**Palletising and press-tending robot arm: product brief**

**Who needs it**
- Small packing and press shops that buy from our catalogue. They stack cartons and feed blanks by hand today.
- They need a floor-standing four-axis arm: it places a load in x, y and z and turns it about the vertical.

**Performance**
- Payload 10 kg with gripper, lifted at up to 1 g (200 N on the flange)
- Reach 1.4 m from the waist axis
- Main axes at least 130°/s, flange 300°/s
- Waist travel at least ±150°
- Load stays level within 0.5° everywhere
- Repeatability ±0.2 mm
- Two shifts a day

**Fits and limits**
- Tool face ISO 9409-1-50-4-M6
- Air for a 6 mm hose and gripper signals near the tool
- 220 V three-phase; cabinet supplied separately
- Fixed footprint within 550 × 500 mm, held down with M10 bolts
- At most 130 kg with any mounting plate, for a small workshop crane

**Use and safety**
- Indoors, with dust and oil mist
- ISO 10218-1. A loaded arm must not fall when power fails, and a runaway of a main axis must be caught mechanically.
- Any motor can be changed without unbolting the robot from a closed floor.

**Business**
- 300 a year
- Factory cost of the arm under USD 5,000, without cabinet
- We are a machine builder with a small machining shop. Tooling for the whole arm may cost USD 60,000, and our largest mill takes 600 × 400 mm.

**Design reasoning**

**What the arm has to hold**

The worst steady pose is the arm straight out and level. The payload alone puts 10 × 9.81 × 1.39 = 136 N m on the shoulder. With the arm's own weight I estimate 345 N m there and 115 N m at the elbow. Two shifts a day mean that these must lie under the drives' rated torque, not just their peak. Lifting at 1 g at most doubles them.

The second case is a runaway into a stop. It sizes the castings, because it loads them several times harder than work does.

**Keeping the load level without a fifth motor**

A driven pitch joint at the wrist would need a braked motor of 1.6 kg and a reducer of about 1 kg. That adds 2.6 × 9.81 × 1.39 = 35 N m at the shoulder, and costs a servo axis. Two parallelograms do the job with two steel tubes, four rod ends and a crank. At about 2.2 kg near the elbow they add 2.2 × 9.81 × 0.75 = 16 N m, so the cost target and the torque agree.

The rod pins must not come near dead centre. The top rod's pins stand 55 forward of and 149 above their pivots. With the forearm between 82° down and 43° up, the lever never falls below 71 mm; without the 55, it would be 21 mm at 82° down. The rear rod's pins are 156 back and 110 up, which leaves at least 94 mm from 25° back to 90° forward.

A carton held 100 mm off centre gives 200 × 0.1 = 20 N m, or 280 N in the top rod. The rods are 15.9 mm tubes with 2.9 mm walls. Their bore takes M12 threads directly, so no ends are welded in. Right- and left-hand threads let a fitter level the flange by turning a rod.

**Where the elbow motor goes**

It could sit at the shoulder and drive the forearm through another rod. That would take 4.8 kg off the elbow, or 35 N m off the shoulder. But over the elbow's 125° a rod's lever falls to cos 62.5° = 46% at both ends. I put motor and reducer on the elbow axis.

The upper arm lies 103 mm to one side of the waist axis, the forearm 25 mm to the other, and the flange comes back to 62 mm. So the load hangs only 2 mm from the plane of the shoulder reducer's output face and hardly tilts its bearings.

**The four drives**

| Axis | Needs | Drive gives, rated / peak |
|---|---|---|
| Waist | 45 kg m² (estimate) × 2.27 rad/s / 0.5 s = 204 N m | 265 / 660 N m |
| Shoulder | 345 N m held, 690 at most in a 1 g lift | 380 / 1,020 N m |
| Elbow | 115 N m held, 230 at most | 132 / 350 N m |
| Flange | 0.27 kg m² carton to 300°/s in 0.2 s: 7 N m | 25 / 56 N m |

The waist and shoulder share one 1 kW motor type and use cycloidal reducers with their own main bearings. The elbow and flange use strain wave units with crossed rollers, which are short enough for the arm. The brakes hold 4 × 141 = 564 N m at the shoulder and 1.5 × 160 = 240 N m at the elbow. The flange turns about the vertical, so gravity cannot drive it and it has no brake.

**A waist that passes cables and gives up its motor**

A motor on the waist axis would block the harness, which would then have to swing round the outside through 330°. So the reducer is hollow, a steel tube leads the cables up its middle, and the motor hangs 65 mm behind. A 33-tooth pinion drives a 97-tooth gear: 97/33 × 36.57 = 107.5 to 1. Between the clips in the base and on the turret, 0.5 m of harness takes ±165°, or 330° a metre.

The motor has to come out on a closed floor. Its flange is 136.5 mm above the floor plate and it is 132 mm long, so it can drop 4.5 mm, plus 19 mm into a hatch in the plate: 23.5 mm. The pinion needs 21 mm to pass under the gear case. That works because the motor hangs on a separate saddle under a raised step. Two level screws, reached through the rear window, hold it. The 86 mm wide window passes the 80 mm motor.

**Castings in three bolted lengths**

Die-casting tools for eight aluminium pieces would cost well over the USD 60,000 allowed. Sand patterns suit 300 a year. A one-piece upper arm would be about 900 mm long and would not fit the 600 mm mill, so each arm is a cored tube bolted between two end castings.

Base, gear case and turret are ductile iron: they do not load the shoulder, and they take the blows of the waist's and shoulder's stops. Every casting beyond the shoulder is aluminium A356, at well under half the density.

The upper tube is 92 mm across at its neck with a 7 mm wall, a section modulus of 36,900 mm³. A shoulder runaway, estimated at 34 kN on a 97 mm lever, is 3,300 N m, or 89 MPa against a yield of 170. The notch of its 2.5 mm neck fillets has yet to be worked out.

Covers and brackets of sheet or thin plate are laser-cut. Round adapters and journals are turned, and square ones are milled. None of these needs its own mould.

**Catching a runaway**

- Waist: a sleeved 20 mm steel pin under the turret meets a lug on the gear case. The drive's peak gives 660 / 0.108 = 6.1 kN. On at most 33 mm that is 202 N m / 785 mm³ = 257 MPa, under the 305 of normalised C45, so the pin bears it unharmed. A full runaway bends the pin, which is then renewed.
- Shoulder: lugs on the hub land on two polyurethane buffers on the turret.
- Elbow: a finger under the forearm's root carries two buffers that land on the elbow housing. It stands in front, since crank, rods and harness sweep the rest of the circle. The buffers' force passes from forearm to upper arm, not through crank and rods. The finger's root is 66 wide, so that it is not the weakest place of a sand casting that has to catch the arm. Where the finger leaves the forearm's casting, this makes it 57 thick, and the buffers' 17 kN on 48 mm gives 816 N m / 19,600 mm³ = 42 MPa. At the edge of the buffers' seats it is 32 thick, and 17 kN on 23 mm gives 391 N m / 5,900 mm³ = 66 MPa. Against a yield of 170 that is a margin of 2.6, but the seats' sharp edges are notches: they need a radius, and the sum its factor.

**Harness**

The harness runs inside both arms and crosses shoulder and elbow in free loops, each clamped at both ends by clips or glands. Air and an eight-pole socket come out on the wrist knuckle. The flange motor's leads pass through the hollow wrist axle. Two connectors of different size and gender on the base cannot be swapped.

**Building and servicing**

The waist drive is built on the bench and lowered into the base. Turret, shoulder reducer, hub, upper arm, elbow, crank and forearm follow, then the wrist with the top rod on it and the rear rod. The base's circuit board, connector plate and cover go on last. Elbow and flange motors come out with their wave generators, the shoulder motor with its input gear. A gauge pin masters the three main axes and a blade masters the flange.

**Check against the brief**

- Payload 10 kg, 200 N: met on drive torque by the table; the structure is to be load-tested.
- Reach: met, 15 + 750 + 640 = 1,405 mm, with shoulder and elbow at the ends of their travel.
- Speed: met, 148°/s at waist and shoulder, 150 at the elbow, 360 at the flange. Shoulder and elbow motors then run above their rated 3,000 rpm but below 5,000.
- Waist travel: met, ±165°.
- Level within 0.5°: to be tested. At the shortest top-rod lever that is 0.6 mm of play and stretch, less the rear rod's share.
- Repeatability: to be tested. Gear backlash of 0.12 mm at the waist is 0.12 / 48.5 / 36.57 × 1,400 = 0.09 mm at the tool. The waist reducer's lost motion comes on top, at 0.41 mm an arcminute; its supplier must state it.
- Two shifts: to be tested; held torque is below rated, but the shoulder's 35 N m to spare must still be checked against the weight of the stronger crank and rear rod. The reducers' life must be calculated from a pallet cycle.
- Tool face, air, signals and 220 V: met, by four M6 on a 50 mm circle, a 6 mm push-in fitting, an eight-pole socket and 220 V motors.
- Footprint: met, 490 × 450 mm, with 11 mm holes for the M10 bolts.
- Mass: met by estimate, 80 kg plus at most 33 kg for the floor plate. The lifting eye is rated 140 kg.
- Dust and oil mist: to be tested. Base covers have gaskets. The wrist lid is bedded in oil-resistant silicone sealant, since a gasket would lift it toward the top rod. The bead also bridges the 2 to 3 mm between the lid's edge and the horn that carries this rod, where no rim lies under the lid. It is cut whenever the lid comes off, and laid afresh.
- ISO 10218-1: to be assessed before release, above all the stop circuit and the pinch points at crank and rods.
- No fall when power fails: met by estimate, with brakes of 564 N m against 345 at the shoulder and 240 against 115 at the elbow. That is for an arm at rest; how far a moving one sinks must be tested.
- Runaway caught: missed in some shoulder and elbow poses, where the top rod strikes before a stop does (see the weak spots); otherwise to be tested on every set of stops, the crank's included.
- Motor change: to be tested. The waist motor has 2.5 mm to spare, and the flange motor may need the top rod taken off. Each brake leaves with its motor, so upper arm and forearm must be propped first.
- 300 a year: sand castings and bought drives suit it, but our shop's hours for 3,300 castings a year are still to be added up.
- Cost and tooling: not costed; quotes for both are needed first. The rods, shared motors and sand patterns serve them.
- Mill size: met by every casting; the longest, the upper tube, is 520 mm. The floor plate is wider and is not milled there; the rear rod, 686 mm long, overhangs the table while its flats are cut.

Weak spots, of which I accept only the angled key:
- Only the controller keeps the forearm's 82° down to 43° up. The elbow's stops match that window only with the upper arm 47° forward, and even there the buffers' give can let the top rod touch the elbow reducer or the wrist lid. Elsewhere a runaway can drive the rod hard into them. The crank stays level, so stops between it and the forearm's root must catch the forearm before the rod touches anything. Crank, rear rod and its pins then carry the blow of an elbow or shoulder runaway and have to be sized for it, which may add weight at the elbow.

- The tubes' flange screws need an angled key.
- Reducer seats must be confirmed on the suppliers' drawings before patterns are cut.

I have not yet drawn the radii at the elbow buffers' seats, the crank's stops or the stronger crank, rear rod and pins into the model that follows. Where the stops can stand, what force they pass on and what sections it needs must be worked out first. All of these must be in it before its release.

design.py (build123d, millimetres) builds the pieces and their assembly, and ends with product, the parts list, where each made piece names the folder of its shop programs. Part 1 of 5:

FILE: design.py
"""Four-axis palletising and press-tending robot, 10 kg at 1.4 m: waist, shoulder, elbow and flange are driven, and two parallelograms keep the flange level."""

import math
from collections import namedtuple
from functools import cache

from build123d import *


# ---------------------------------------------------------------- axes
# The turret's coordinates are u forward, v along the shoulder axis and z up, from the waist axis.
SHOULDER_U, SHOULDER_Z = 15, 355
UPPER_ARM, FOREARM = 750, 640
ARM_V, FOREARM_V, WRIST_V, ROD_V = -103, 25, -62, -44  # middle planes
FRONT_PIN = (55, 149)  # top rod: u and z from the elbow, and from the wrist pivot
REAR_PIN = (-156, 110)  # rear rod: u and z from the elbow, and from the shoulder; so high that the rod clears the reducer in an overrun
WAIST, LEAN, DROOP = 45, 21, 7.5
WAIST_RANGE, SHOULDER_RANGE, ELBOW_RANGE, FLANGE_RANGE = (-165, 165), (-25, 90), (-35, 90), (-360, 360)  # from ahead, upright, and square
FOREARM_RANGE = (-82, 43)  # from level: the linkage's window, as wide as the elbow's range

# ---------------------------------------------------------------- standard sizes
PITCH = {3: 0.5, 4: 0.7, 5: 0.8, 6: 1, 8: 1.25, 10: 1.5, 12: 1.75, 32: 1.5}
TAP_DRILL = {3: 2.5, 4: 3.3, 5: 4.2, 6: 5, 8: 6.8, 10: 8.5, 12: 10.2, 32: 30.5}
CLEARANCE = {3: 3.4, 4: 4.5, 5: 5.5, 6: 6.6, 8: 9, 10: 11}
CAP_HEAD = {3: (5.5, 2.5), 4: (7, 3), 5: (8.5, 4), 6: (10, 5), 8: (13, 6), 10: (16, 8)}  # ISO 4762: head, key
BUTTON_HEAD = {4: (7.6, 2.2, 2.5), 5: (9.5, 2.75, 3), 6: (10.5, 3.3, 4)}  # ISO 7380: head, height, key
POINT = 140  # drill point
LEAD_IN = 0.5
EDGE_BREAK, CAST_EDGE = 0.5, 1  # where a hand meets them: the chamfer on cut edges, and the radius of cast ones
PILOT_PLAY, SLIDING = 0.04, 0.015  # come off every spigot, and lie between a bearing's loose ring and its seat
PORT_D, PORT_PITCH = 10, 1  # grease ports for DIN 908 plugs
DOWEL_D, DOWEL_L = 6, 16
DOWEL_SLOT = 8  # the length of the slot for a dowel that only clocks a piece
ZERO_PIN = 6  # the gauge pin that is put through a joint to master it
END_PLAY = 0.2  # of a pair of deep groove bearings between two shoulders
TIGHT = 0.02  # interference of dowels and of a bearing's tight ring; a dowel's sliding hole is as much over
CORD, CORD_GROOVE = 2, (2.8, 1.5)  # O-rings: cord, and width and depth of its groove in a face
SPIGOT_GROOVE = (2.65, 1.55, 2.5)  # the same round a spigot, and how far from its shoulder
SPIGOT_RING = 3.5  # the bore of an O-ring in that groove is so much under the spigot
MOTOR_RING = 6  # a motor's O-ring is so much wider than its pilot, at the middle of the cord
GASKET, GASKET_SET = 1, 0.85  # rubber sheet, free and screwed down
DRAFT, STOCK = 1.5, 2.5  # sand castings
SEAT_RING_T = 3.04  # steel rings under the heads of the screws that carry torque into aluminium

Ring = namedtuple("Ring", "bore outer width")  # a bearing or a lip seal
Bolts = namedtuple("Bolts", "size across angles")  # screws on a bolt circle
Recess = namedtuple("Recess", "on d depth over fit boss spots", defaults=(0, 0, False, 0, ((0, 0),)))  # round cut: depth under its plane, and over it
Window = namedtuple("Window", "on w h r depth over", defaults=(0,))  # cut with four round corners
Holes = namedtuple("Holes", "on spots kind size depth over", defaults=(0,))
Rim = namedtuple("Rim", "on d")  # the broken edge of a round face
Arris = namedtuple("Arris", "on long")  # a straight broken edge, on its plane's x axis


def evenly(count, start=0):
    return tuple(start + 360 * k / count for k in range(count))


def polar(radius, angle):
    return radius * math.cos(math.radians(angle)), radius * math.sin(math.radians(angle))


def spots(circle):
    return tuple(polar(circle.across / 2, angle) for angle in circle.angles)


def corners(x, y):
    return (x, y), (-x, y), (-x, -y), (x, -y)


def top(z, x=0, y=0):
    return Plane((x, y, z), (1, 0, 0), (0, 0, 1))


def bottom(z, x=0, y=0):
    return Plane((x, y, z), (1, 0, 0), (0, 0, -1))


def near(y, x=0, z=0):
    return Plane((x, y, z), (1, 0, 0), (0, -1, 0))


def far(y, x=0, z=0):
    return Plane((x, y, z), (1, 0, 0), (0, 1, 0))


def end(x, way, y=0, z=0):
    return Plane((x, y, z), (0, 1, 0), (way, 0, 0))


def swung(origin, rise):
    """A link's plane: x along it, risen so far above level, and z along its axis."""
    u, z = polar(1, rise)
    return Plane(origin, (u, 0, z), (0, 1, 0))


# ---------------------------------------------------------------- bought drives
# AC servos: z = 0 is the flange's face, and the shaft points up.
Motor = namedtuple("Motor", "frame pilot screws flange length stack cap shaft reach key brake seal")
BIG_MOTOR = Motor(80, 70, Bolts(6, 90, evenly(4, 45)), 10, 132, 52, 14, 19, 35, (6, 25), True, Ring(25, 35, 7))  # waist and shoulder
ELBOW_MOTOR = Motor(60, 50, Bolts(5, 70, evenly(4, 45)), 7, 116, 42, 16, 14, 30, (5, 20), True, Ring(17, 28, 7))
FLANGE_MOTOR = ELBOW_MOTOR._replace(length=72, stack=26, brake=False)
MOTOR_PILOT, SHAFT_SHOULDER, SHAFT_SCREW, STATOR_AT = 3, 4.5, 5, 17  # heights from the flange's face; the shaft's end is tapped
PLUG_HIGH = 8

# Reducers: z = 0 is the output face, and the case lies below it, with its flange between two depths. hold: how far the carrier stands out at the back.
Cycloid = namedtuple("Cycloid", "outer pilot carrier flange back hold bore crank sun case_screws out_screws ratio")
WAIST_GEAR = Cycloid(181, 144, 118, (16, 40), 48, 9, 43, 40, 58, Bolts(8, 160, evenly(12, 15)), Bolts(8, 100, (48, 68, 112, 132, 228, 248, 292, 312)), 36.57)  # hollow size 27C, 57 high
SHOULDER_GEAR = Cycloid(159, 136, 110, (14, 39), 56, 0, 20, 30, 15, Bolts(6, 148, evenly(16, 11.25)), Bolts(8, 82, evenly(12, 15)), 141)  # size 42N, 65 long with its planets
CASE_LIP, CASE_WALL, MAIN_SEAL, MAIN_BEARING, RING_PINS, PLANET, HOLD_D = 4, 7, 5, 9, 40, 8, 100
Wave = namedtuple("Wave", "outer pilot output flange back spline cam case_screws out_screws ratio")
ELBOW_GEAR = Wave(138, 113, 86, (25, 37), 57, 81, 14, Bolts(6, 125, evenly(12, 15)), Bolts(10, 55, evenly(8, 22.5)), 160)  # size 32
FLANGE_GEAR = Wave(93, 72, 52, (25, 34), 38, 50, 11, Bolts(5, 82, evenly(8, 22.5)), Bolts(6, 32, evenly(8)), 50)  # size 20
WAVE_LIP, WAVE_BEARING = 2, 16

# ---------------------------------------------------------------- base
FLOOR_W, FLOOR_D, FLOOR_T, FLOOR_R = 490, 450, 19.05, 6
FLOOR_EDGE = 1  # a chamfer wide enough to clean up the torch's cut
FLOOR_HOLES = tuple(spot for k in (125, 150, 175) for spot in corners(k + 12, k))  # on its diagonals, for bolts into the stand
FOOT_W, FOOT_D, FOOT_H, FOOT_R = 242, 196, 22, 20
ANCHORS, ANCHOR_SEAT = corners(102, 79), FOOT_H - 2
FOOT_DOWELS, HATCH, HATCH_Y = ((102, 0), (-102, 0)), (100, 148, 12), 80  # the waist motor is let down into the floor plate's hatch, and slides back in it
BASE_H, BASE_WALL, BASE_ROOF, BASE_DRAFT = 193, 10, 23, 1
BASE_HALF, BASE_FRONT, BASE_KNEE = 90, -93, 10
TAIL_HALF, TAIL_Y = 59, 165  # room for the connectors, and for the waist motor to slide clear of the gear case
RIB_Y, RIB_OUT, RIB_H, RIB_T = 60, 92, 70, 10
COVER_Y, COVER_Z, COVER_W, COVER_H, COVER_T, COVER_R = -88, 119, 136, 146, 4.76, 5
COVER_HOLES, COVER_NOTCH, COVER_SCOOP = corners(60, 57), (96, 7), (100, 58, 42, 3)  # notch: wide, high; scoop: wide at top and foot, long, deep
PANEL_Y, PANEL_Z, PANEL_W, PANEL_H, PANEL_T = TAIL_Y - 5, 108, 102, 146, 4.76  # connector plate
PANEL_HOLES, PANEL_WINDOW = corners(38, 66), (86, 118, 9)  # the window passes the waist motor
Socket = namedtuple("Socket", "y cutout holes male")  # a heavy-duty connector; its lever lies toward the plate's nearer end
SIGNAL_SOCKET, POWER_SOCKET = Socket(-34, (52, 35), (35, 16), False), Socket(34, (65, 35), (41.5, 16), True)  # sizes 6B and 10B
AIR_SPOT, AIR_D, EARTH_SPOT = (-25, 0), 12, (22, 0)
FRONT_WINDOW = (104, 100, 9)
BOARD_Y, BOARD_Z, BOARD_W, BOARD_H, BOARD_T, BOARD_HOLES = -48, 96, 98, 52, 1.6, corners(44.5, 12)  # encoder board
BOARD_PLUGS, BOARD_TRUNK = (-28.5, -9.5, 9.5, 28.5), (-22, -5)  # its four plugs along the lower edge, and the trunk's on its back
CELL_ROW, CELL_PEG, CELL_PEGS = 13, 2.64, (23.24, 6)  # its holder for an AA cell, and that holder's two pegs
LEDGE_X, LEDGE_Z, LEDGE_H, LEDGE_T = 40, 106, 56, 14  # its two ledges
BOND_SPOTS = ((45.5, 128), (-45.5, 128))  # x and z of the earth screws on them

# ---------------------------------------------------------------- waist drive
DECK_D, DECK_Z = 228, 206
MODULE, PINION_TEETH, WHEEL_TEETH, BACKLASH = 1, 33, 97, 0.06
MOTOR_Y = MODULE * (PINION_TEETH + WHEEL_TEETH) / 2
SUMP_D, SUMP_Z, SUMP_ROOM, SUMP_FLOOR, LOBE, LOBE_R, SUMP_GAP = 118, 137, 106, 156, 84, 17, 3
WAIST_Z = DECK_Z + WAIST_GEAR.flange[1]  # the reducer's output face
WHEEL_Z, WHEEL_W, WHEEL_BORE, WHEEL_PILOT, WHEEL_SUNK = 157, 14, 38, 48, 5.5
WHEEL_SCREWS = Bolts(5, 68, evenly(6))
WHEEL_BEARING, WHEEL_BEARING_Z = Ring(50, 65, 7), 147  # its twin sits in the reducer's carrier
TUBE_SEAL, TUBE_NOSE = Ring(35, 47, 7), (1.5, 5.5)  # the cone that leads the seal on: deep, long
PINION_L, PINION_W, PINION_HUB, PINION_ROOM, PINION_ROOM_Z = 31, 16, 29, 38, 174
SET_SCREWS, SET_SCREW_L = Bolts(5, PINION_HUB, (120, 240)), 5  # in the pinion's hub, from its key
# The motor hangs from a saddle, which is pushed up against a step in the sump and screwed to the gear case from behind, through the base's rear window.
# The step is so high that the pinion passes under it once the motor stands on the floor. The saddle's two ears set the gears' centres, and its spigot only seals.
STEP_Z, STEP_R, STEP_BOSS, STEP_BOSS_Z = 151, 9, 73, 143  # the step leaves a boss round the centre gear's bearing
SADDLE_W, SADDLE_R, SADDLE_GAP, SADDLE_BORE, PILOT_GAP = 76, 6, 0.5, 37, 0.2  # gaps: to the sump, and over the motor's pilot
SADDLE_SPIGOT, SADDLE_SPIGOT_L, SADDLE_PLAY, SADDLE_GROOVE = 46, 5, 0.2, 1  # the last: from the shoulder to the O-ring's groove
SADDLE_FACE, SADDLE_EAR_W, SADDLE_EAR_H, SADDLE_EAR_ROOM = 27, 18, 19, 21  # the ears' face, from the motor's axis
SADDLE_SCREW, SADDLE_SCREW_H, SADDLE_SUNK = 6, 9, (11, 4)  # one in each ear: its height over the step, and its counterbore
MOTOR_Z, STEP_Y = SUMP_Z - SADDLE_GAP, MOTOR_Y - SADDLE_W / 2 - SADDLE_GAP
SADDLE_T = STEP_Z - MOTOR_Z
SADDLE_SCREWS = tuple((side * (SADDLE_W - SADDLE_EAR_W) / 2, 0) for side in (1, -1))
TUBE_BORE, TUBE_FLANGE, TUBE_FLANGE_T, TUBE_PILOT_L, TUBE_L = 29, 68, 4, 8, 110
TUBE_Z, TUBE_SCREWS = WAIST_Z - 7, Bolts(4, 59, evenly(4, 45))
DECK_DOWELS = (polar(80, -30), polar(80, 210))
INLET_Y, INLET_Z, INLET_L, WELL_Y, WELL = -56.5, 146, 14, -45, (15, 3)  # grease goes in at the sump's front and rises through a well under the centre gear
VENT_SPOT, VENT_D, VENT_RING, VENT_V, VENT_Z = (52, 0), 6, 7, 27, 276  # and leaves at the top, through the carrier and the turret
VENT_SEAT = (16, 19)  # the plug's spot face, sunk all round into the turret's sloping flank: across, and how far out it is cleared
BRACKET_X, BRACKET_T, BRACKET_FOOT, BRACKET_DROP, BRACKET_EDGES = 19, 3.04, 28, 56, (-31, 12)  # carries the harness clip under the tube
BRACKET_HOLES, CLIP_Y, CLIP_Z = ((39, -12), (39, 4)), -3, 90
ZERO_AT = 104  # the waist's zero holes, from its axis

# ---------------------------------------------------------------- hard stops
# Waist: a sleeved steel pin under the turret meets a lug on the deck. It bears the drive's peak, 6 kN, unharmed. A runaway at full reach,
# load and speed, 150 J, bends it at 21 kN and ends within 6 degrees; the pin is then renewed.
STOP_AT, STOP_ANGLE, STOP_LUG = 108, 110, (19, 22, 14)  # the pin's place on the turret; the lug: radial, wide, high
STOP_PIN_D, STOP_PIN_HEAD, STOP_BOSS, STOP_BOSS_Z, STOP_SLEEVE, STOP_CLEAR = 20, (26, 3), 42, 278, 32, 3
Buffer = namedtuple("Buffer", "d long stud stud_long")  # polyurethane on a steel foot
STOP_GAP = 0.8  # left between a buffer and its lug at the end of the range
# Shoulder: a flat lug on each flank of the hub lands on a buffer on the turret, which takes 175 J in 12 mm, or 7 degrees, at 34 kN.
BUFFER = Buffer(40, 25, 8, 12)
HUB_LUG_X, HUB_LUG_Y, HUB_LUG_L, HUB_LUG_H = 97, 67, 38, (50, 72)  # heights: in front, and behind
BUFFER_HORN = 24  # the metal behind the rear buffer
# Elbow: a finger under the forearm's root reaches past the crank to the elbow housing. A buffer on each of its flanks lands on a lug of the housing,
# and takes 50 J in 7.5 mm, or 4.8 degrees, at 17 kN. The blow goes from forearm to upper arm, and crank and rods carry none of it.
# The finger stands in front, since crank, rods and harness sweep the rest of the circle
ELBOW_BUFFER = Buffer(30, 15, 8, 10)
FINGER_AT, FINGER_W, ELBOW_BUFFER_Z = 90, 32, -94  # from the elbow's axis, between the buffers' seats, and their height in the root
FINGER_ROWS = ((-20, 38, 66), (-110, 32, 35))  # height in the root, radial, wide
LUG_FACE = FINGER_W / 2 + ELBOW_BUFFER.long + STOP_GAP  # from the finger's middle, at the end of the range
LUG_TIP, LUG_BACK, LUG_HEEL, LUG_TOP, LUG_UNDER = 106, (96, 54), (26, 62), 48, 9  # its reach, the two ends of its back, and heights; the top rod passes 3 over it
LUG_WEB, LUG_WEB_TOP = ((52, -40), (92, -5)), 15  # braces each lug from under the finger's path: its edge, and its height
BAY_AT, BAY_Z, BAY = 69, 16, (46, 60, 8)  # the finger's room before each lug: from the axis, its floor; radial, wide, corner

# ---------------------------------------------------------------- turret
DISC_D, DISC_Z, DISC_RIM, DISC_CROWN, EAR_R = 200, WAIST_Z - 3, 256, 264, 12
DRUM_NEAR, DRUM_FAR, DRUM_D = -25, 22, 168
SHOULDER_V = DRUM_NEAR - SHOULDER_GEAR.flange[1]  # the reducer's output face
# Rows of a limb: distance from its axis, half width, underside, top, and how square it is below and above, from 0 to 1.
TURRET_ROWS = [(-105, 78, -40, 64, 0.4, 0.25), (-90, 80, -32, 44, 0.7, 0.5), (-70, 82, -28, 29, 0.9, 0.85), (-40, 84, -28, 25, 1, 1), (0, DRUM_D / 2, -28, 25, 1, 1)]
LUG_ROWS = [(-124, 36, -22, 12, 0.7, 0.6), (-70, 22, -21, 8, 0.7, 0.6), (-28, 17, -28, 7, 0.7, 0.6), (0, 17, -34, 7, 0.9, 0.6)]  # anchor of the rear rod
TURRET_SEAT, WAY_Z, WAY_D, RISER_D, LEAD_WAY_Z, LEAD_WAY_D = WAIST_Z + 12, 266, 30, 36, 268, 18  # screw seats and cable ways
PLANET_ROOM, INPUT_BORE, PORT_AT = 112, 40, 51
ADAPTER_W, ADAPTER_T, ADAPTER_R = 86, 23, 6
EYE_D, EYE_L, EYE_COLLAR, EYE_OUTER, EYE_INNER = 8, 13, 20, 36, 20  # DIN 580
EYE_Z = SHOULDER_Z + DRUM_D / 2 - 2

# ---------------------------------------------------------------- arms: x along the link, z along its axis
Tube = namedtuple("Tube", "start length flange thick neck swell wall pilot flute screws")  # flute: radius and depth
UPPER_TUBE = Tube(118, 514, 132, 11, 92, 118, 7, 86, (35, 5), Bolts(8, 115, evenly(8, 22.5)))
FORE_TUBE = Tube(115, 420, 114, 10, 79, 88, 6.5, 74, (26, 3), Bolts(6, 100, evenly(8, 22.5)))
SPIGOT, NECK_FILLET = 3, 2.5
HUB_ROWS = [(UPPER_TUBE.start, 66, -66, 66, 0, 0), (100, 66, -65, 66, 0, 0), (75, 70, -55, 60, 0.2, 0.25), (40, 77, -42, 49, 0.5, 0.65), (0, 80, -37, 45, 0.6, 0.8)]
HUB_ROOM = [(UPPER_TUBE.start + 1, 39, -39, 39, 0, 0), (100, 42, -42, 39, 0, 0), (75, 56, -44, 30, 0.2, 0.3), (40, 68, -34, 21, 0.45, 0.6), (0, 71, -29, 20.5, 0.5, 0.7)]
HUB_FLOOR, HUB_WEB, HUB_MOUTH = SHOULDER_V - ARM_V, 16, 100
SHOULDER_ZERO = (HUB_LUG_X, -50)  # in the rear lug: meets the turret's zero hole at the back end of the range
ELBOW_COLLAR = UPPER_TUBE.start + UPPER_TUBE.length - UPPER_ARM
ELBOW_ROWS = [(ELBOW_COLLAR, 66, -66, 66, 0, 0), (-98, 66, -65, 64, 0, 0), (-75, 67, -42, 50, 0.15, 0.4), (-55, 69, -16, 38, 0.6, 0.9), (-30, 70, -9, 36, 0.8, 1), (0, 70, -8, 36, 0.8, 1)]
ELBOW_FACE, ELBOW_MOTOR_Z, ELBOW_PORT_AT = 33, -4, 38  # the reducer's face, the motor's, and grease ports
ELBOW_ZERO = 82  # from the axis: a hole in the finger's end meets the one in the lower lug's web at that end of the range
MOUNT_D, MOUNT_T, MOUNT_PILOT, MOUNT_L, MOUNT_SCREWS = 112, 5, 94, 16.5, Bolts(4, 104, evenly(6, 30))  # comes out with the motor and lets its wave generator pass
ELBOW_WAY, ELBOW_WAY_L = (-89, -56), 33  # x and z of the gland through which the harness leaves the upper arm, and its hole's length
ELBOW_V = ARM_V + ELBOW_FACE + ELBOW_GEAR.flange[1]  # the reducer's output face
ROOT_ROWS = [(FORE_TUBE.start, 57, -57, 57, 0, 0), (97, 56, -56, 56, 0, 0), (60, 48, -41, 45, 0.3, 0.3), (30, 46, -36, 38, 0.7, 0.7), (0, 46, -36, 36, 0.8, 0.9)]
ROOT_ROOM = [(FORE_TUBE.start + 1, 33, -33, 33, 0, 0), (97, 35, -34, 35, 0, 0), (60, 38, -19, 34, 0.4, 0.3), (30, 36, -12.5, 24, 0.8, 0.6), (0, 35, -12.5, 22, 0.9, 0.7)]
ROOT_MOUTH, ROOT_WEB, ROOT_BOSS = 76, 12, 82
ROOT_RIM, ROOT_RIM_Z, ROOT_EAR, ROOT_COVER_T, ROOT_COVER_SCREWS = 88, 40, 14, 3.04, Bolts(5, 88, evenly(3, 60))  # the mouth's cover, which carries a gland
KNUCKLE_COLLAR = FORE_TUBE.start + FORE_TUBE.length - FOREARM
KNUCKLE_ROWS = [(KNUCKLE_COLLAR, 57, -57, 57, 0, 0), (-88, 56, -55, 56, 0, 0), (-66, 52, -34, 40, 0.1, 0.3), (-42, 54, -28, 19, 0.15, 0.85), (0, 57, -27, 14, 0.15, 1)]
KNUCKLE_NEAR, KNUCKLE_FAR, KNUCKLE_WAY = -20, 11, (-41, 18, 34)  # faces; the leads' window: x, long, wide
KNUCKLE_NECK = (41, 41)  # the room behind the collar: long, and across at its end; it leaves a wall of 5 before the cover's recess
OUTLETS, OUTLET_Z = ((-79, 11), (-79, -11)), 41  # air and signals for the tool
KNUCKLE_BOND = (38, 120)  # radius and angle of the forearm's earth screw, under the cover
CAP_D, CAP_RIM, CAP_DOME, CAP_H, CAP_WALL, CAP_SCREWS = 114, 6, 94, 30, 3, Bolts(4, 104, evenly(4, 45))

# ---------------------------------------------------------------- what holds the harness
# Each loop is clamped at both ends: by clips in the base, on the turret, in the hub and on the crank, and by glands in the elbow housing and the forearm's root.
SLEEVE_D, GRIP_D, SHOULDER_JACKET, ELBOW_JACKET = 23, 22, 32, 28  # the sleeve round the harness, what clips and glands draw it down to, and the spiral wraps over two loops
Clip = namedtuple("Clip", "d wide thick skin arm screw")  # a P-clip; arm: from the harness to its screw
CLIP, LEAD_CLIP = Clip(GRIP_D, 12, 1.6, 2.3, 21, 5), Clip(9, 8, 1.2, 1.3, 9, 3)
TURRET_CLIP_AT, CLIP_SEAT = (-86, CLIP.arm, 253), (32, 15.875)  # its screw, beside the harness' way, and the cut that makes its seat
HUB_BRACKET_AT, HUB_CLIP_RISE = (9.5, 24), 60  # a twin of the base's bracket holds the harness in the middle of the hub's mouth, at this slope
GLAND_M, GLAND_THREAD, GLAND_FLATS, GLAND_H, GLAND_BORE, GLAND_NUT = 32, 11, 36, 28, 26, (41, 6)  # M32 x 1.5
GLAND_SEAT, GLAND_TILT = 44, 25  # the one in the elbow housing leans along its loop
BUSH_L, WAY_BUSH_U, LEAD_BUSH_V = 10, -46, 26  # rubber bushes keep dust out of the turret's two ways

# ---------------------------------------------------------------- levelling linkage
PIN_D, PIN_FOOT, PIN_COLLAR, PIN_COLLAR_T, PIN_FLATS, PIN_NUT, PIN_L = 12, 16, 19, 5, 17, 10, 37
ROD_END_BALL, ROD_END_B, ROD_END_C, ROD_END_HEAD, ROD_END_H, ROD_END_THREAD = 22.23, 16, 12, 32, 54, 33  # ISO 12240-4, M12
ROD_D, ROD_WALL, ROD_GAP, ROD_THREAD, JAM_NUT = 15.875, 2.9, 32, 26, 6  # ROD_GAP: from a ball's centre to the tube
ROD_FLATS = (14, 16, 40)  # for a spanner, near the left-hand end: across, long, from that end
PIN_SEAT = ROD_END_B / 2 + PIN_COLLAR_T  # from the rod's middle to the face that carries its pin
CRANK_V, CRANK_T, CRANK_HUB, CRANK_HUB_L, CRANK_BOSS, CRANK_BOSS_L = ROD_V + PIN_SEAT, 12, 108, 28, 30, 20
CRANK_LEG, CRANK_STRUT, CRANK_CORNER, CRANK_BOW = 20, 18, 5, (-14, 82)  # the front leg bows back through this point
CRANK_CLIP_AT, CRANK_CLIP_SKEW = 41, 25  # the harness' clip hangs under the strut: its screw's distance from the rear pin, and its turn toward the back
STRUT_FLAT, STRUT_SLOT = 6.5, (48, 6.35)  # the seats of that clip and screw, from the strut's middle; the cut that makes the lower one
CRANK_BEARING, CRANK_SUNK, CRANK_RIB = Ring(75, 95, 10), 2, 4  # a bearing on each side of a rib
JOURNAL_SHOULDER, JOURNAL_PILOT, JOURNAL_BORE, JOURNAL_DOWEL = 82, 26, 20, 31
JOURNAL_STEP = CRANK_V + CRANK_SUNK - ELBOW_V
JOURNAL_L = JOURNAL_STEP + 2 * CRANK_BEARING.width + CRANK_RIB + SPIGOT
ROOT_FLOOR = ELBOW_V + JOURNAL_L - FOREARM_V

# ---------------------------------------------------------------- wrist: u, v and z from where the flange axis meets the pivot
CUP_D, CUP_WALL, CUP_BOTTOM, CUP_FLOOR, CUP_TOP, CUP_SLOPE = 116, 7, -44, 9, 59, 25
HORN_OUT, HORN_IN, HORN_HALF, HORN_TIP, HORN_EDGE = -47, -33, 33, 18, 2.5
HORN_BACK, HORN_FRONT = ((-33, 45), (-14, 113)), ((33, 60), (41, 101))  # where each edge starts to curve, and a point on the curve
ZIGZAG = [(-27, -36), (27, -25), (-27, -5), (27, 15), (-27, 35), (28, 55), (-22, 76), (33, 94), (-6, 114), (50, 134)]
RIB, RIB_DEEP, HORN_DIMPLE = 5, 5, (17, -33, 8)
PAD_D, PAD_IN, PAD_OUT = 76, 41, 56  # seat of the axle
LID_T, LID_SCREWS, FLAP_SCREWS = 1.52, ((48, -15), (40, 32)), ((-51.5, -15), (-43, 32))
LID_FOLD, LID_BEND = -22, 45  # behind this line the cup falls away under the top rod
COLLAR_T, COLLAR_BOSS, COLLAR_BOSS_T, COLLAR_BOSS_R = 8, 62, 11, 8
FLANGE_GEAR_Z = CUP_BOTTOM - COLLAR_T - FLANGE_GEAR.flange[1]  # the reducer's output face
TOOL_D, TOOL_T, TOOL_RECESS, TOOL_LIP, TOOL_SCREWS = 63, 9, 31.5, 1.5, Bolts(6, 50, evenly(4, 45))  # ISO 9409-1-50-4-M6
NAVE_T, NAVE_PILOT, NAVE_SUNK, NAVE_SCREWS, TOOL_SUNK = 11, 59, 6.5, Bolts(5, 48, evenly(4, 22.5)), 5.3  # between the reducer's bolt circle and the tool's
NAVE_DOWEL, NAVE_DOWEL_D, NAVE_DOWEL_L, NAVE_DOWEL_IN = polar(22, 157.5), 4, 20, 5  # clocks both to the reducer's output
NOTCH_W, NOTCH_DEEP, NOTCH_L = 3.175, 2, 6  # the flange's zero: a gauge blade lies in a notch at the back of collar and tool flange
AXLE_FLANGE, AXLE_FLANGE_T, AXLE_SUNK, AXLE_PILOT, AXLE_BORE, AXLE_SCREWS = 80, 10, 5.5, 34, 26, Bolts(5, 58, evenly(6))
PIVOT_SEAL, PIVOT_BEARING, PIVOT_WEB, PIVOT_NUT, PIVOT_PITCH = Ring(45, 58, 7), Ring(40, 52, 7), 6, Ring(35, 52, 8), 1.5  # the nut is a KM7
NUT_FACE, NUT_ROOM = 44, (66, 2.5)  # it bears on the inner ring only; room for its socket
# The nut is drawn to 40 N m against a solid stack of inner rings and spacer. The spacer is ground to the web's measured width, which leaves the matched bearings their own preload.
SPACER_BORE, SPACER_D, SPACER_EDGE = 40.1, 47, 1.5  # the web's bore keeps it near the middle until the axle is in
TAB_T, TAB_OUTER, TAB_RISE, TAB_COUNT, TAB_W, TONGUE_W, TONGUE_AT = 1.25, 57, 25, 13, 4.8, 5.8, 15  # the MB7 washer that locks the nut
KEYWAY_W, KEYWAY_AT = 6.35, 14.7  # for its tongue
GUARD_D, GUARD_ROOM, GUARD_H, GUARD_ROOF, GUARD_EDGE, GUARD_SUNK = 65.6, 60, 14, 6, 8, 2  # stands still over the nut, and carries the flange motor's leads
GUARD_BORE, GUARD_MOUTH, GUARD_FOOT, GUARD_EAR, GUARD_SCREWS = 20, 5, 4, 10, Bolts(4, 76, (60, -60))
LEAD_ARCH, LEAD_APART = 19.5, 2.4  # the leads' bend over the guard, and each one's distance from the middle
AXLE_V = WRIST_V + PAD_OUT
PIVOT_Z = (KNUCKLE_NEAR + PIVOT_SEAL.width + 1, KNUCKLE_NEAR + PIVOT_SEAL.width + 1 + PIVOT_BEARING.width + PIVOT_WEB)  # the bearings, in the knuckle
AXLE_STEP = FOREARM_V + PIVOT_Z[0] - AXLE_V
AXLE_NUT = FOREARM_V + PIVOT_Z[1] + PIVOT_BEARING.width - AXLE_V
AXLE_SEAT, AXLE_L = AXLE_NUT - 1.5, AXLE_NUT + TAB_T + PIVOT_NUT.width + 0.5


# ================================================================ features
def turned(outline, axis=Axis.Z):
    """A solid of revolution from (radius, height) corners."""
    with BuildPart() as solid:
        with BuildSketch(Plane.XZ):
            Polygon(*outline, align=None)
        revolve(axis=axis)
    return solid.part


def drill_depth(holes):
    """How far a hole has its drill's full diameter."""
    return holes.depth + {"tap": 2.5 * PITCH.get(holes.size, 0), "blind port": 3 * PORT_PITCH, "ream": 1.5}.get(holes.kind, 0)


def point(d):
    return d / 2 / math.tan(math.radians(POINT / 2))


def cutter(feature):
    """What one spot of a machined feature takes away. Threads are plain, at the major diameter."""
    if isinstance(feature, Arris):
        with BuildPart() as vee:
            with BuildSketch(Plane.YZ):
                Polygon((0, -EDGE_BREAK), (2 * EDGE_BREAK, EDGE_BREAK), (-2 * EDGE_BREAK, EDGE_BREAK), align=None)
            extrude(amount=feature.long / 2, both=True)
        return vee.part
    if isinstance(feature, Rim):
        r = feature.d / 2
        return turned([(r - 2 * EDGE_BREAK, EDGE_BREAK), (r + EDGE_BREAK, -2 * EDGE_BREAK), (r + EDGE_BREAK, EDGE_BREAK)])
    over, deep = feature.over, -feature.depth
    if isinstance(feature, Window):
        with BuildPart() as window:
            with BuildSketch(top(deep)):
                if 2 * feature.r < feature.h:
                    RectangleRounded(feature.w, feature.h, feature.r)
                else:
                    SlotOverall(feature.w, feature.h)
            extrude(amount=over - deep)
        return window.part
    if isinstance(feature, Recess):
        r, inner = feature.d / 2, feature.boss / 2
        mouth = [(r, -LEAD_IN), (r + LEAD_IN, 0)] if feature.fit and not over else [(r, over)]
        return turned([(inner, deep), (r, deep), *mouth, (inner, over)])
    r = (CLEARANCE[feature.size] if feature.kind == "clear" else feature.size) / 2
    floor = [(0, deep), (r, deep)]
    if feature.kind in ("tap", "blind port", "ream"):
        drill, reach = {"tap": TAP_DRILL.get(feature.size), "blind port": PORT_D - PORT_PITCH, "ream": round(feature.size) - 0.2}[feature.kind], -drill_depth(feature)
        floor = [(0, reach - point(drill)), (drill / 2, reach), (drill / 2, deep), (r, deep)]
    if feature.kind == "drill":
        floor = [(0, deep - point(feature.size)), (r, deep)]
    return turned([*floor, (r, over), (0, over)])


def places(feature):
    return [feature.on.location * Pos(x, y) for x, y in getattr(feature, "spots", ((0, 0),))]


def machine(features):
    """Cuts recesses, windows and holes out of the part that is being built."""
    for feature in features.values():
        tool = cutter(feature)
        add([place * tool for place in places(feature)], mode=Mode.SUBTRACT)


def outline_on(shape, plane):
    """The outer edge of the shape's largest face on that plane."""
    faces = [face for face in shape.faces().filter_by(plane) if abs(plane.to_local_coords(face.center()).Z) < 0.01]
    return max(faces, key=lambda face: face.area).outer_wire()


def mouth_of(shape, recess):
    """The edge where a round recess opens in the shape's skin."""
    axis = Axis(recess.on.origin, recess.on.z_dir)
    on_wall = lambda spot: abs((spot - axis.position).cross(axis.direction).length - recess.d / 2) < 0.01
    rings = [edge for edge in shape.edges() if all(on_wall(edge @ share) for share in (0, 0.5, 1)) and abs((edge % 0.5).dot(axis.direction)) < 0.9]
    return Wire.combine(rings).sort_by(axis)[-1]


def tapped(on, circle, depth):
    return Holes(on, spots(circle), "tap", circle.size, depth)


def dowelled(on, *at, slides=False):
    return Holes(on, at, "ream", DOWEL_D + (TIGHT if slides else -TIGHT), DOWEL_L / 2 + 1)


def dowel_slot(on, spot):
    """Fits a dowel across, and is long toward the plane's origin: a pilot or the other dowel, on that line, places the piece."""
    wide, middle = DOWEL_D + TIGHT, on.from_local_coords(spot)
    return Window(Plane(middle, middle - on.origin, on.z_dir), DOWEL_SLOT, wide, wide / 2, DOWEL_L / 2 + 1)


def zero_hole(on, spot, depth, kind="ream through", over=0):
    return Holes(on, (spot,), kind, ZERO_PIN, depth, over)


def zero_notch(rim, high):
    """An open notch at -x of a rim, down from that height."""
    return Window(top(high, -rim / 2 - 2), 2 * NOTCH_DEEP + 4, NOTCH_W, NOTCH_W / 2 - 0.01, NOTCH_L)


def ring_groove(face, motor):
    """For the O-ring round a motor's pilot."""
    wide, deep = CORD_GROOVE
    return Recess(face, motor.pilot + MOTOR_RING + wide, deep, boss=motor.pilot + MOTOR_RING - wide)


def spigot_groove(shoulder, d, gap=SPIGOT_GROOVE[2]):
    """For the O-ring on a spigot that stands on this plane."""
    wide, deep, _ = SPIGOT_GROOVE
    return Recess(shoulder.offset(gap + wide), d + 1, wide, boss=d - PILOT_PLAY - 2 * deep)


def quarter(x, half, high, square, side):
    """A quarter of a limb's section, from its widest line to its crown: round at square = 0, and drafted as it gets squarer."""
    a, b, c = (v + (1 - v) * square for v in (0.3314, 0.6314, 0.8657))
    lean = math.tan(math.radians(DRAFT + 0.5)) * abs(high) * min(1, 3 * square)
    return Edge.make_bezier(*[(x, side * p * (half - lean * q), high * q) for p, q in ((1, 0), (1, a), (c, b), (b, c), (a, 1), (0, 1))])


def eased(rows, count=13):
    """Rows at even steps, on curves that pass through the given ones, never overshoot them and end level."""
    rates = [[(v - u) / (b[0] - a[0]) for u, v in zip(a, b)] for a, b in zip(rows, rows[1:])]
    level = [1] + [0] * 5
    slopes = [level, *([2 * p * q / (p + q) if p * q > 0 else 0 for p, q in zip(a, b)] for a, b in zip(rates, rates[1:])), level]
    for i in range(count):
        x = rows[0][0] * (1 - i / (count - 1))
        k = max(k for k in range(len(rows) - 1) if abs(rows[k][0]) >= abs(x))
        h = rows[k + 1][0] - rows[k][0]
        t = (x - rows[k][0]) / h
        yield [(1 + 2 * t) * (1 - t) ** 2 * a + t * (1 - t) ** 2 * h * p + t * t * (3 - 2 * t) * b + t * t * (t - 1) * h * q for a, b, p, q in zip(rows[k], rows[k + 1], slopes[k], slopes[k + 1])]


def limb(rows):
    """A casting's skin: lofted along x through its rows, and closed at x = 0 by half a turn of the last one about z."""
    sections = [Wire([quarter(x, half, high, square, side) for high, square, side in ((up, above, 1), (up, above, -1), (down, below, -1), (down, below, 1))]) for x, half, down, up, below, above in eased(rows)]
    neck = [face for face in Solid.make_loft(sections).faces() if face.bounding_box().size.X > 1 or abs(face.center().X) > 1]
    _, half, down, up, below, above = rows[-1]
    side = math.copysign(1, rows[0][0])
    barrel = [Face.revolve(quarter(0, half, high, square, side), 180, Axis.Z) for high, square in ((down, below), (up, above))]
    return Solid(Shell(neck + barrel)).fix()


def gear_outline(teeth):
    """Involute spur teeth of 20 degrees, with a tooth on +x."""
    pitch = MODULE * teeth / 2
    base, root, tip = pitch * math.cos(math.radians(20)), pitch - 1.25 * MODULE, pitch + MODULE
    involute = lambda r: math.tan(angle := math.acos(min(base / r, 1))) - angle
    half = lambda r: math.degrees((math.pi * MODULE / 2 - BACKLASH) / 2 / pitch + involute(pitch) - involute(r))
    edges = []
    for at in evenly(teeth):
        rise, fall = [polar(r, at - half(r)) for r in (root, pitch, tip)], [polar(r, at + half(r)) for r in (tip, pitch, root)]
        edges += [Edge.make_three_point_arc(*rise), Edge.make_line(rise[-1], fall[0]), Edge.make_three_point_arc(*fall), Edge.make_line(fall[-1], polar(root, at + 360 / teeth - half(root)))]
    return Face(Wire(edges))


UP = (Align.CENTER, Align.CENTER, Align.MIN)
DOWN = (Align.CENTER, Align.CENTER, Align.MAX)


# ================================================================ base
FLOOR_CUTS = {
    "anchor threads": Holes(top(FLOOR_T), ANCHORS, "tap through", 10, FLOOR_T),
    "stand holes": Holes(top(FLOOR_T), FLOOR_HOLES, "clear", 10, FLOOR_T),
    "dowels": Holes(top(FLOOR_T), FOOT_DOWELS, "ream through", DOWEL_D - TIGHT, FLOOR_T),
}


def floor_outline():
    with BuildSketch() as outline:
        RectangleRounded(FLOOR_W, FLOOR_D, FLOOR_R)
        with Locations((0, HATCH_Y)):
            RectangleRounded(*HATCH, mode=Mode.SUBTRACT)
    return outline.sketch


def make_floor_plate():
    with BuildPart() as plate:
        extrude(floor_outline(), amount=FLOOR_T)
        chamfer([edge for face in (top(FLOOR_T), bottom(0)) for edge in outline_on(plate.part, face).edges()], FLOOR_EDGE)
        with Locations(*places(FLOOR_CUTS["stand holes"])):
            CounterSinkHole(CLEARANCE[10] / 2, CLEARANCE[10] / 2 + EDGE_BREAK, counter_sink_angle=90)
        machine(FLOOR_CUTS)
    return plate.part


def base_outline(inset):
    """The walls' outline at the foot, or one that lies so far inside it."""
    with BuildSketch() as outline:
        right = [(BASE_HALF, BASE_FRONT), (BASE_HALF, BASE_KNEE), (TAIL_HALF, TAIL_Y)]
        Polygon(*right, *[(-x, y) for x, y in reversed(right)], align=None)
        if inset:
            offset(amount=-inset, kind=Kind.INTERSECTION)
        knees = outline.vertices().group_by(Axis.Y)[1]
        fillet(knees, 80)
        fillet(outline.vertices().group_by(Axis.Y)[0] + outline.vertices().group_by(Axis.Y)[-1], 11)
    return outline.sketch


def sump_outline(gap):
    """The gear case's sump with the motor's lobe, or the opening that it passes."""
    with BuildSketch() as outline:
        Circle(SUMP_D / 2 + gap)
        with Locations((0, MOTOR_Y - LOBE / 4)):
            RectangleRounded(LOBE + 2 * gap, 1.5 * LOBE + 2 * gap, LOBE_R + gap)
        fillet([v for v in outline.vertices() if abs(math.hypot(v.X, v.Y) - SUMP_D / 2 - gap) < 0.01 and v.Y > 0], 12)
    return outline.sketch


@cache
def base_skin():
    with BuildPart() as skin:
        with BuildSketch() as foot:
            RectangleRounded(FOOT_W, FOOT_D, FOOT_R)
            add(base_outline(-9) & Rectangle(FOOT_W, 2 * TAIL_Y, align=(Align.CENTER, Align.MIN), mode=Mode.PRIVATE))
            fillet([v for v in foot.vertices() if abs(v.Y - FOOT_D / 2) < 0.01 and abs(v.X) < BASE_HALF], 12)
        extrude(amount=FOOT_H, taper=DRAFT)
        fillet(skin.edges().group_by(Axis.Z)[-1], 2)
        extrude(Pos(0, 0, FOOT_H) * base_outline(0), amount=BASE_H - FOOT_H, taper=BASE_DRAFT)
        fillet(skin.faces().filter_by(Plane.XY).sort_by(Axis.Z)[1].inner_wires()[0].edges(), 3)
        for z, half, thick in ((FOOT_H - 1, RIB_OUT, RIB_T), (FOOT_H + RIB_H, RIB_OUT - 22, RIB_T - 4)):  # a rib to each rear anchor
            with BuildSketch(top(z, 0, RIB_Y)):
                RectangleRounded(2 * half, thick, 2)
        loft()
    return skin.part


@cache
def base_room():
    with BuildPart() as room:
        extrude(base_outline(BASE_WALL - 0.5), amount=BASE_H - BASE_ROOF, taper=BASE_DRAFT)
        fillet(room.edges().group_by(Axis.Z)[-1], 4)
        with BuildSketch(far(BOARD_Y - STOCK, 0, LEDGE_Z)):  # ledges for the board and the earth screws
            with Locations((LEDGE_X + 30, 0), (-LEDGE_X - 30, 0)):
                RectangleRounded(60, LEDGE_H, 4)
        extrude(amount=LEDGE_T + STOCK, mode=Mode.SUBTRACT)
        extrude(Pos(0, 0, BASE_H - BASE_ROOF - 5) * sump_outline(SUMP_GAP), amount=BASE_ROOF + 5)
    return room.part


def wall_edge(face, y, z, half):
    """Across the wall that stands on the foot at y, at that height."""
    return Arris(face(y, 0, z).offset((FOOT_H - z) * math.tan(math.radians(BASE_DRAFT))), 2 * half)


WAIST_BOLTS = spots(WAIST_GEAR.case_screws)
LOBE_BOLTS = tuple(spot for spot in WAIST_BOLTS if spot[1] > 0 and abs(spot[0]) < LOBE / 2)  # these two end in the gear case
DECK_BOLTS = tuple(spot for spot in WAIST_BOLTS if spot not in LOBE_BOLTS)
BASE_CUTS = {
    "anchor seats": Holes(top(ANCHOR_SEAT), ANCHORS, "sunk", 19, 0, 4),
    "anchor holes": Holes(bottom(0), ANCHORS, "clear", 10, FOOT_H),
    "foot dowel": dowelled(bottom(0), FOOT_DOWELS[0], slides=True),
    "foot dowel slot": dowel_slot(bottom(0), FOOT_DOWELS[1]),
    "reducer screws": Holes(top(BASE_H), DECK_BOLTS, "tap", 8, 15),
    "dowels": dowelled(top(BASE_H), *DECK_DOWELS),
    "cover seat": Window(near(COVER_Y, 0, COVER_Z + 10), 2 * BASE_HALF + 20, BASE_H, 9, 0, 6),
    "front window": Window(near(COVER_Y, 0, COVER_Z), *FRONT_WINDOW, BASE_WALL + 1),
    "cover screws": Holes(near(COVER_Y, 0, COVER_Z), COVER_HOLES[2:], "tap through", 5, BASE_WALL),
    "upper cover screws": Holes(near(COVER_Y, 0, COVER_Z), COVER_HOLES[:2], "tap", 5, 10),
    "board seat": Window(near(BOARD_Y, 0, LEDGE_Z), FRONT_WINDOW[0], LEDGE_H + 14, 9, 0, STOCK + 1),
    "board screws": Holes(near(BOARD_Y, 0, BOARD_Z), BOARD_HOLES, "tap", 3, 8),
    "earth screws": Holes(near(BOARD_Y), BOND_SPOTS, "tap", 4, 8),
    "panel seat": Window(far(PANEL_Y, 0, PANEL_Z), 2 * TAIL_HALF + 20, PANEL_H + 4, 9, 0, 6),
    "rear window": Window(far(PANEL_Y, 0, PANEL_Z), *PANEL_WINDOW, BASE_WALL + 1),
    "panel screws": Holes(far(PANEL_Y, 0, PANEL_Z), PANEL_HOLES[:2], "tap through", 4, BASE_WALL),
    "upper panel screws": Holes(far(PANEL_Y, 0, PANEL_Z), PANEL_HOLES[2:], "tap", 4, 9.5),
}
BASE_CUTS |= {
    "edge under the cover": wall_edge(near, BASE_FRONT, BASE_CUTS["cover seat"].on.origin.Z - BASE_H / 2, BASE_HALF),
    **{f"edge {name} the plate": wall_edge(far, TAIL_Y, PANEL_Z + side * BASE_CUTS["panel seat"].h / 2, TAIL_HALF) for name, side in (("under", -1), ("over", 1))},
}


@cache
def milled_base():
    with BuildPart() as base:
        add(base_skin())
        add(base_room(), mode=Mode.SUBTRACT)
        machine(BASE_CUTS)
    return base.part


def make_base():
    with BuildPart() as base:
        add(milled_base())
        for face in (top(BASE_H), bottom(0)):
            chamfer(outline_on(base.part, face).edges(), EDGE_BREAK)
    return base.part


def cover_outline():
    with BuildSketch() as outline:
        RectangleRounded(COVER_W, COVER_H, COVER_R)
        wide, high = COVER_NOTCH
        radius = (wide**2 / 4 + high**2) / 2 / high
        with Locations((0, -COVER_H / 2 + high - radius)):
            Circle(radius, mode=Mode.SUBTRACT)
        with Locations(*COVER_HOLES):
            Circle(CLEARANCE[5] / 2, mode=Mode.SUBTRACT)
    return outline.sketch


SCOOP_ANGLE = math.degrees(math.atan2(COVER_SCOOP[3], COVER_SCOOP[2]))
SCOOP_PLANE = Plane(Pos(0, COVER_H / 2 - COVER_SCOOP[2], COVER_T) * Rot(-SCOOP_ANGLE, 0, 0))


def scoop_outline(past=12):
    """The cover's sloping facet, drawn on past both its ends."""
    upper, lower, long, _ = COVER_SCOOP
    half = lambda y: (lower + (upper - lower) * y / long) / 2
    return [(-half(-past), -past), (half(-past), -past), (half(long + past), long + past), (-half(long + past), long + past)]


def make_base_cover():
    with BuildPart() as cover:
        extrude(cover_outline(), amount=COVER_T)
        with BuildSketch(SCOOP_PLANE):
            Polygon(*scoop_outline(), align=None)
        extrude(amount=COVER_T, mode=Mode.SUBTRACT)
    return cover.part


def make_cover_gasket():
    with BuildPart() as gasket:
        with BuildSketch():
            add(cover_outline())
            RectangleRounded(*FRONT_WINDOW, mode=Mode.SUBTRACT)
        extrude(amount=GASKET)
    return gasket.part

def panel_outline():
    with BuildSketch() as outline:
        RectangleRounded(PANEL_W, PANEL_H, COVER_R)
        with Locations(*PANEL_HOLES):
            Circle(CLEARANCE[4] / 2, mode=Mode.SUBTRACT)
    return outline.sketch


PANEL_CUTS = {
    "socket screws": Holes(top(PANEL_T), tuple((x, socket.y + y) for socket in (SIGNAL_SOCKET, POWER_SOCKET) for x, y in corners(*socket.holes)), "tap through", 4, PANEL_T),
    "earth screw": Holes(top(PANEL_T), (EARTH_SPOT,), "tap through", 4, PANEL_T),
}


def panel_blank():
    with BuildSketch() as blank:
        add(panel_outline())
        for socket in (SIGNAL_SOCKET, POWER_SOCKET):
            with Locations((0, socket.y)):
                RectangleRounded(*socket.cutout, 2, mode=Mode.SUBTRACT)
        with Locations(AIR_SPOT):
            Circle(AIR_D / 2 + 0.2, mode=Mode.SUBTRACT)
    return blank.sketch


def make_connector_plate():
    with BuildPart() as plate:
        extrude(panel_blank(), amount=PANEL_T)
        machine(PANEL_CUTS)
    return plate.part


def make_plate_gasket():
    with BuildPart() as gasket:
        with BuildSketch():
            add(panel_outline())
            RectangleRounded(*PANEL_WINDOW, mode=Mode.SUBTRACT)
        extrude(amount=GASKET)
    return gasket.part


def make_encoder_board():
    with BuildPart() as board:
        with BuildSketch():
            Rectangle(BOARD_W, BOARD_H)
            with Locations(*BOARD_HOLES):
                Circle(1.6, mode=Mode.SUBTRACT)
            with Locations(*[(side * CELL_PEGS[0], CELL_ROW - side * CELL_PEGS[1]) for side in (1, -1)]):
                Circle(CELL_PEG / 2, mode=Mode.SUBTRACT)
        extrude(amount=BOARD_T)
    return board.part


# ================================================================ waist drive
@cache
def gear_case_skin():
    with BuildPart() as skin:
        with BuildSketch(top(BASE_H)):
            Circle(DECK_D / 2)
        extrude(amount=DECK_Z - BASE_H, taper=DRAFT)
        fillet(skin.edges().group_by(Axis.Z)[-1], CAST_EDGE)
        extrude(Pos(0, 0, BASE_H) * sump_outline(0), amount=SUMP_Z - BASE_H, taper=1)
        radial, wide, high = STOP_LUG
        with BuildSketch(top(DECK_Z - CAST_EDGE)):  # the stop lug, across from where the pin stands with the arm ahead
            with PolarLocations((DECK_D - radial) / 2 - 1, 1, STOP_ANGLE + 90):
                RectangleRounded(radial, wide, 2)
        extrude(amount=CAST_EDGE + high, taper=DRAFT)
    return skin.part


DECK_RECESS = WAIST_GEAR.back - WAIST_GEAR.flange[1] + 0.1
GEAR_CASE_CUTS = {
    "reducer seat": Recess(top(DECK_Z), WAIST_GEAR.outer + 5, over=STOCK),
    "reducer pilot": Recess(top(DECK_Z), WAIST_GEAR.pilot, DECK_RECESS, fit=True),
    "gear room": Recess(top(DECK_Z - DECK_RECESS), SUMP_ROOM, DECK_Z - DECK_RECESS - SUMP_FLOOR),
    "bearing seat": Recess(top(SUMP_FLOOR), WHEEL_BEARING.outer + SLIDING, SUMP_FLOOR - WHEEL_BEARING_Z, fit=True),
    "inner ring relief": Recess(top(WHEEL_BEARING_Z), WHEEL_BEARING.outer - 5, 1),
    "tube way": Recess(top(WHEEL_BEARING_Z - 1), TUBE_SEAL.bore + 6, WHEEL_BEARING_Z - 1 - SUMP_Z),
    "seal seat": Recess(bottom(SUMP_Z), TUBE_SEAL.outer, TUBE_SEAL.width, fit=True),
    "grease well": Holes(top(SUMP_FLOOR), ((0, WELL_Y),), "sunk", *WELL),
    "grease riser": Holes(top(SUMP_FLOOR - WELL[1]), ((0, WELL_Y),), "drill", VENT_D, SUMP_FLOOR - WELL[1] - INLET_Z),
    "reducer screws": Holes(top(DECK_Z), DECK_BOLTS, "clear", 8, DECK_Z - BASE_H),
    "lobe screws": Holes(top(DECK_Z), LOBE_BOLTS, "tap", 8, 15),
    "zero hole": zero_hole(top(DECK_Z), (ZERO_AT, 0), DECK_Z - BASE_H),
    "dowels": Holes(top(DECK_Z), DECK_DOWELS, "ream through", DOWEL_D + TIGHT, DECK_Z - BASE_H),
    "boss's end": Window(bottom(STEP_BOSS_Z, 0, STEP_Y + LOBE / 2), DECK_D, LOBE, STEP_R, 0, STEP_BOSS_Z - SUMP_Z),
    "saddle face": Window(bottom(STEP_Z, 0, MOTOR_Y + SADDLE_FACE + LOBE / 2), DECK_D, LOBE, STEP_R, SADDLE_EAR_ROOM),
    "saddle bore": Recess(bottom(STEP_Z, 0, MOTOR_Y), SADDLE_SPIGOT, SADDLE_SPIGOT_L + 2, fit=True),
    "pinion room": Recess(bottom(STEP_Z, 0, MOTOR_Y), PINION_ROOM, PINION_ROOM_Z - STEP_Z),
    "saddle screws": Holes(far(MOTOR_Y + SADDLE_FACE, 0, STEP_Z + SADDLE_SCREW_H), SADDLE_SCREWS, "tap", SADDLE_SCREW, 12),
    "bracket screws": Holes(bottom(SUMP_Z), tuple((x, -y) for x, y in BRACKET_HOLES), "tap", 4, 9),
    "deck's edge": Rim(bottom(BASE_H), DECK_D),
    "inlet seat": Holes(near(INLET_Y, 0, INLET_Z), ((0, 0),), "sunk", 16, 0, 3),
    "grease inlet": Holes(near(INLET_Y, 0, INLET_Z), ((0, 0),), "blind port", PORT_D, INLET_L - 3),
}


def step_outline(gap):
    """The sump's step about the motor's axis, or what keeps so far from its wall."""
    with BuildSketch() as outline:
        with Locations((0, STEP_Y + gap - MOTOR_Y)):
            Rectangle(SUMP_D + 2 * STEP_R, LOBE, align=(Align.CENTER, Align.MIN))
        with Locations((0, -MOTOR_Y)):
            Circle(STEP_BOSS / 2 + gap, mode=Mode.SUBTRACT)
        fillet([v for v in outline.vertices() if abs(v.X) < STEP_BOSS / 2], STEP_R - gap)
    return outline.sketch


def make_gear_case():
    with BuildPart() as case:
        add(gear_case_skin())
        extrude(Pos(0, MOTOR_Y, SUMP_Z) * step_outline(0), amount=STEP_Z - SUMP_Z, mode=Mode.SUBTRACT)
        machine(GEAR_CASE_CUTS)
    return case.part


SADDLE_LIP, SADDLE_RING = STEP_BOSS_Z - SADDLE_GAP - MOTOR_Z, SADDLE_SPIGOT - SPIGOT_RING
SADDLE_BACK = far(SADDLE_W / 2, 0, SADDLE_T + SADDLE_SCREW_H)
SADDLE_CUTS = {
    "motor pilot": Recess(bottom(0), BIG_MOTOR.pilot, MOTOR_PILOT + PILOT_GAP, fit=True),
    "ring groove": Recess(bottom(MOTOR_PILOT), SADDLE_RING + CORD + CORD_GROOVE[0], CORD_GROOVE[1], boss=SADDLE_RING + CORD - CORD_GROOVE[0]),
    "pinion way": Recess(bottom(MOTOR_PILOT), SADDLE_BORE, SADDLE_T + SADDLE_SPIGOT_L - MOTOR_PILOT),
    "motor screws": Holes(bottom(0), spots(BIG_MOTOR.screws)[:2], "tap through", BIG_MOTOR.screws.size, SADDLE_T),
    "rear motor screws": Holes(bottom(0), spots(BIG_MOTOR.screws)[2:], "tap", BIG_MOTOR.screws.size, 12),
    "spigot groove": spigot_groove(top(SADDLE_T), SADDLE_SPIGOT, SADDLE_GROOVE),
    "ears' leading edge": Arris(top(SADDLE_T + SADDLE_EAR_H, 0, SADDLE_FACE), SADDLE_W + 2),
    "screw seats": Holes(SADDLE_BACK, SADDLE_SCREWS, "sunk", *SADDLE_SUNK),
    "screw holes": Holes(SADDLE_BACK.offset(-SADDLE_SUNK[1]), SADDLE_SCREWS, "clear", SADDLE_SCREW, SADDLE_W / 2 - SADDLE_FACE - SADDLE_SUNK[1]),
}


def make_motor_saddle():
    """z = 0 carries the motor; a lip reaches under the step's boss, and the ears stand up behind the gear case."""
    with BuildPart() as saddle:
        with BuildSketch() as outline:
            RectangleRounded(SADDLE_W, SADDLE_W, SADDLE_R)
        extrude(amount=SADDLE_LIP)
        extrude(outline.sketch & step_outline(SADDLE_GAP), amount=SADDLE_T)
        Cylinder((SADDLE_SPIGOT - SADDLE_PLAY) / 2, SADDLE_T + SADDLE_SPIGOT_L, align=UP)
        chamfer(saddle.edges().group_by(Axis.Z)[-1], LEAD_IN)
        with BuildSketch(top(SADDLE_T)):
            with Locations(*[(x, SADDLE_FACE) for x, _ in SADDLE_SCREWS]):
                Rectangle(SADDLE_EAR_W, SADDLE_W, align=(Align.CENTER, Align.MIN))
            add(outline.sketch, mode=Mode.INTERSECT)
        extrude(amount=SADDLE_EAR_H)
        machine(SADDLE_CUTS)
    return saddle.part


BRACKET_CUTS = {"clip screw": Holes(end(BRACKET_X, -1), ((CLIP_Y - CLIP.arm, -CLIP_Z),), "clear", CLIP.screw, BRACKET_T)}


def make_harness_bracket():
    with BuildPart() as bracket:
        with BuildSketch(near(BRACKET_EDGES[1], BRACKET_X, SUMP_Z)) as section:
            Rectangle(BRACKET_FOOT, BRACKET_T, align=(Align.MIN, Align.MAX))
            Rectangle(BRACKET_T, BRACKET_DROP, align=(Align.MIN, Align.MAX))
            fillet(section.vertices().sort_by_distance((0, 0))[0], 2 * BRACKET_T)
            fillet(section.vertices().sort_by_distance((BRACKET_T, -BRACKET_T))[0], BRACKET_T)
        extrude(amount=BRACKET_EDGES[1] - BRACKET_EDGES[0])
        machine({"screw holes": Holes(top(SUMP_Z), BRACKET_HOLES, "clear", 4, BRACKET_T), **BRACKET_CUTS})
    return bracket.part


KEYWAY_TO = BIG_MOTOR.shaft / 2 + 2.8  # DIN 6885, 6 x 6
PINION_CUTS = {
    f"set screw at {angle}": Holes(Plane((x, y, (PINION_L - PINION_W) / 2), (0, 0, 1), (x, y, 0)), ((0, 0),), "tap through", SET_SCREWS.size, SET_SCREW_L + 1)
    for angle, (x, y) in zip(SET_SCREWS.angles, spots(SET_SCREWS))
}


def make_pinion():
    with BuildPart() as pinion:
        Cylinder(PINION_HUB / 2, PINION_L, align=UP)
        extrude(Pos(0, 0, PINION_L - PINION_W) * gear_outline(PINION_TEETH), amount=PINION_W)
        Cylinder(BIG_MOTOR.shaft / 2, PINION_L, align=UP, mode=Mode.SUBTRACT)
        chamfer(pinion.edges().filter_by(GeomType.CIRCLE).group_by(Axis.Z)[0], LEAD_IN)
        Box(KEYWAY_TO, BIG_MOTOR.key[0], PINION_L, align=(Align.MIN, Align.CENTER, Align.MIN), mode=Mode.SUBTRACT)
        machine(PINION_CUTS)
    return pinion.part


WHEEL_HUB, WHEEL_SEAT, WHEEL_SHOULDER = WHEEL_Z - WHEEL_BEARING_Z, WHEEL_BEARING.bore + TIGHT, WHEEL_BEARING.bore + 5
WHEEL_CUTS = {
    "screw seats": Holes(bottom(0), spots(WHEEL_SCREWS), "sunk", 9.5, WHEEL_SUNK),
    "screw holes": Holes(bottom(WHEEL_SUNK), spots(WHEEL_SCREWS), "clear", WHEEL_SCREWS.size, WHEEL_W - WHEEL_SUNK),
}


def make_centre_gear():
    with BuildPart() as wheel:
        extrude(gear_outline(WHEEL_TEETH), amount=WHEEL_W)
        Cylinder(WHEEL_SHOULDER / 2, WHEEL_HUB - WHEEL_BEARING.width, align=DOWN)
        Cylinder(WHEEL_SEAT / 2, WHEEL_HUB, align=DOWN)
        chamfer(wheel.edges().group_by(Axis.Z)[0], LEAD_IN)
        Hole(WHEEL_BORE / 2)
        machine({"pilot": Recess(top(WHEEL_W), WHEEL_PILOT, SPIGOT, fit=True), **WHEEL_CUTS})
    return wheel.part


TUBE_CUTS = {"screw holes": Holes(top(TUBE_FLANGE_T), spots(TUBE_SCREWS), "clear", TUBE_SCREWS.size, TUBE_FLANGE_T)}
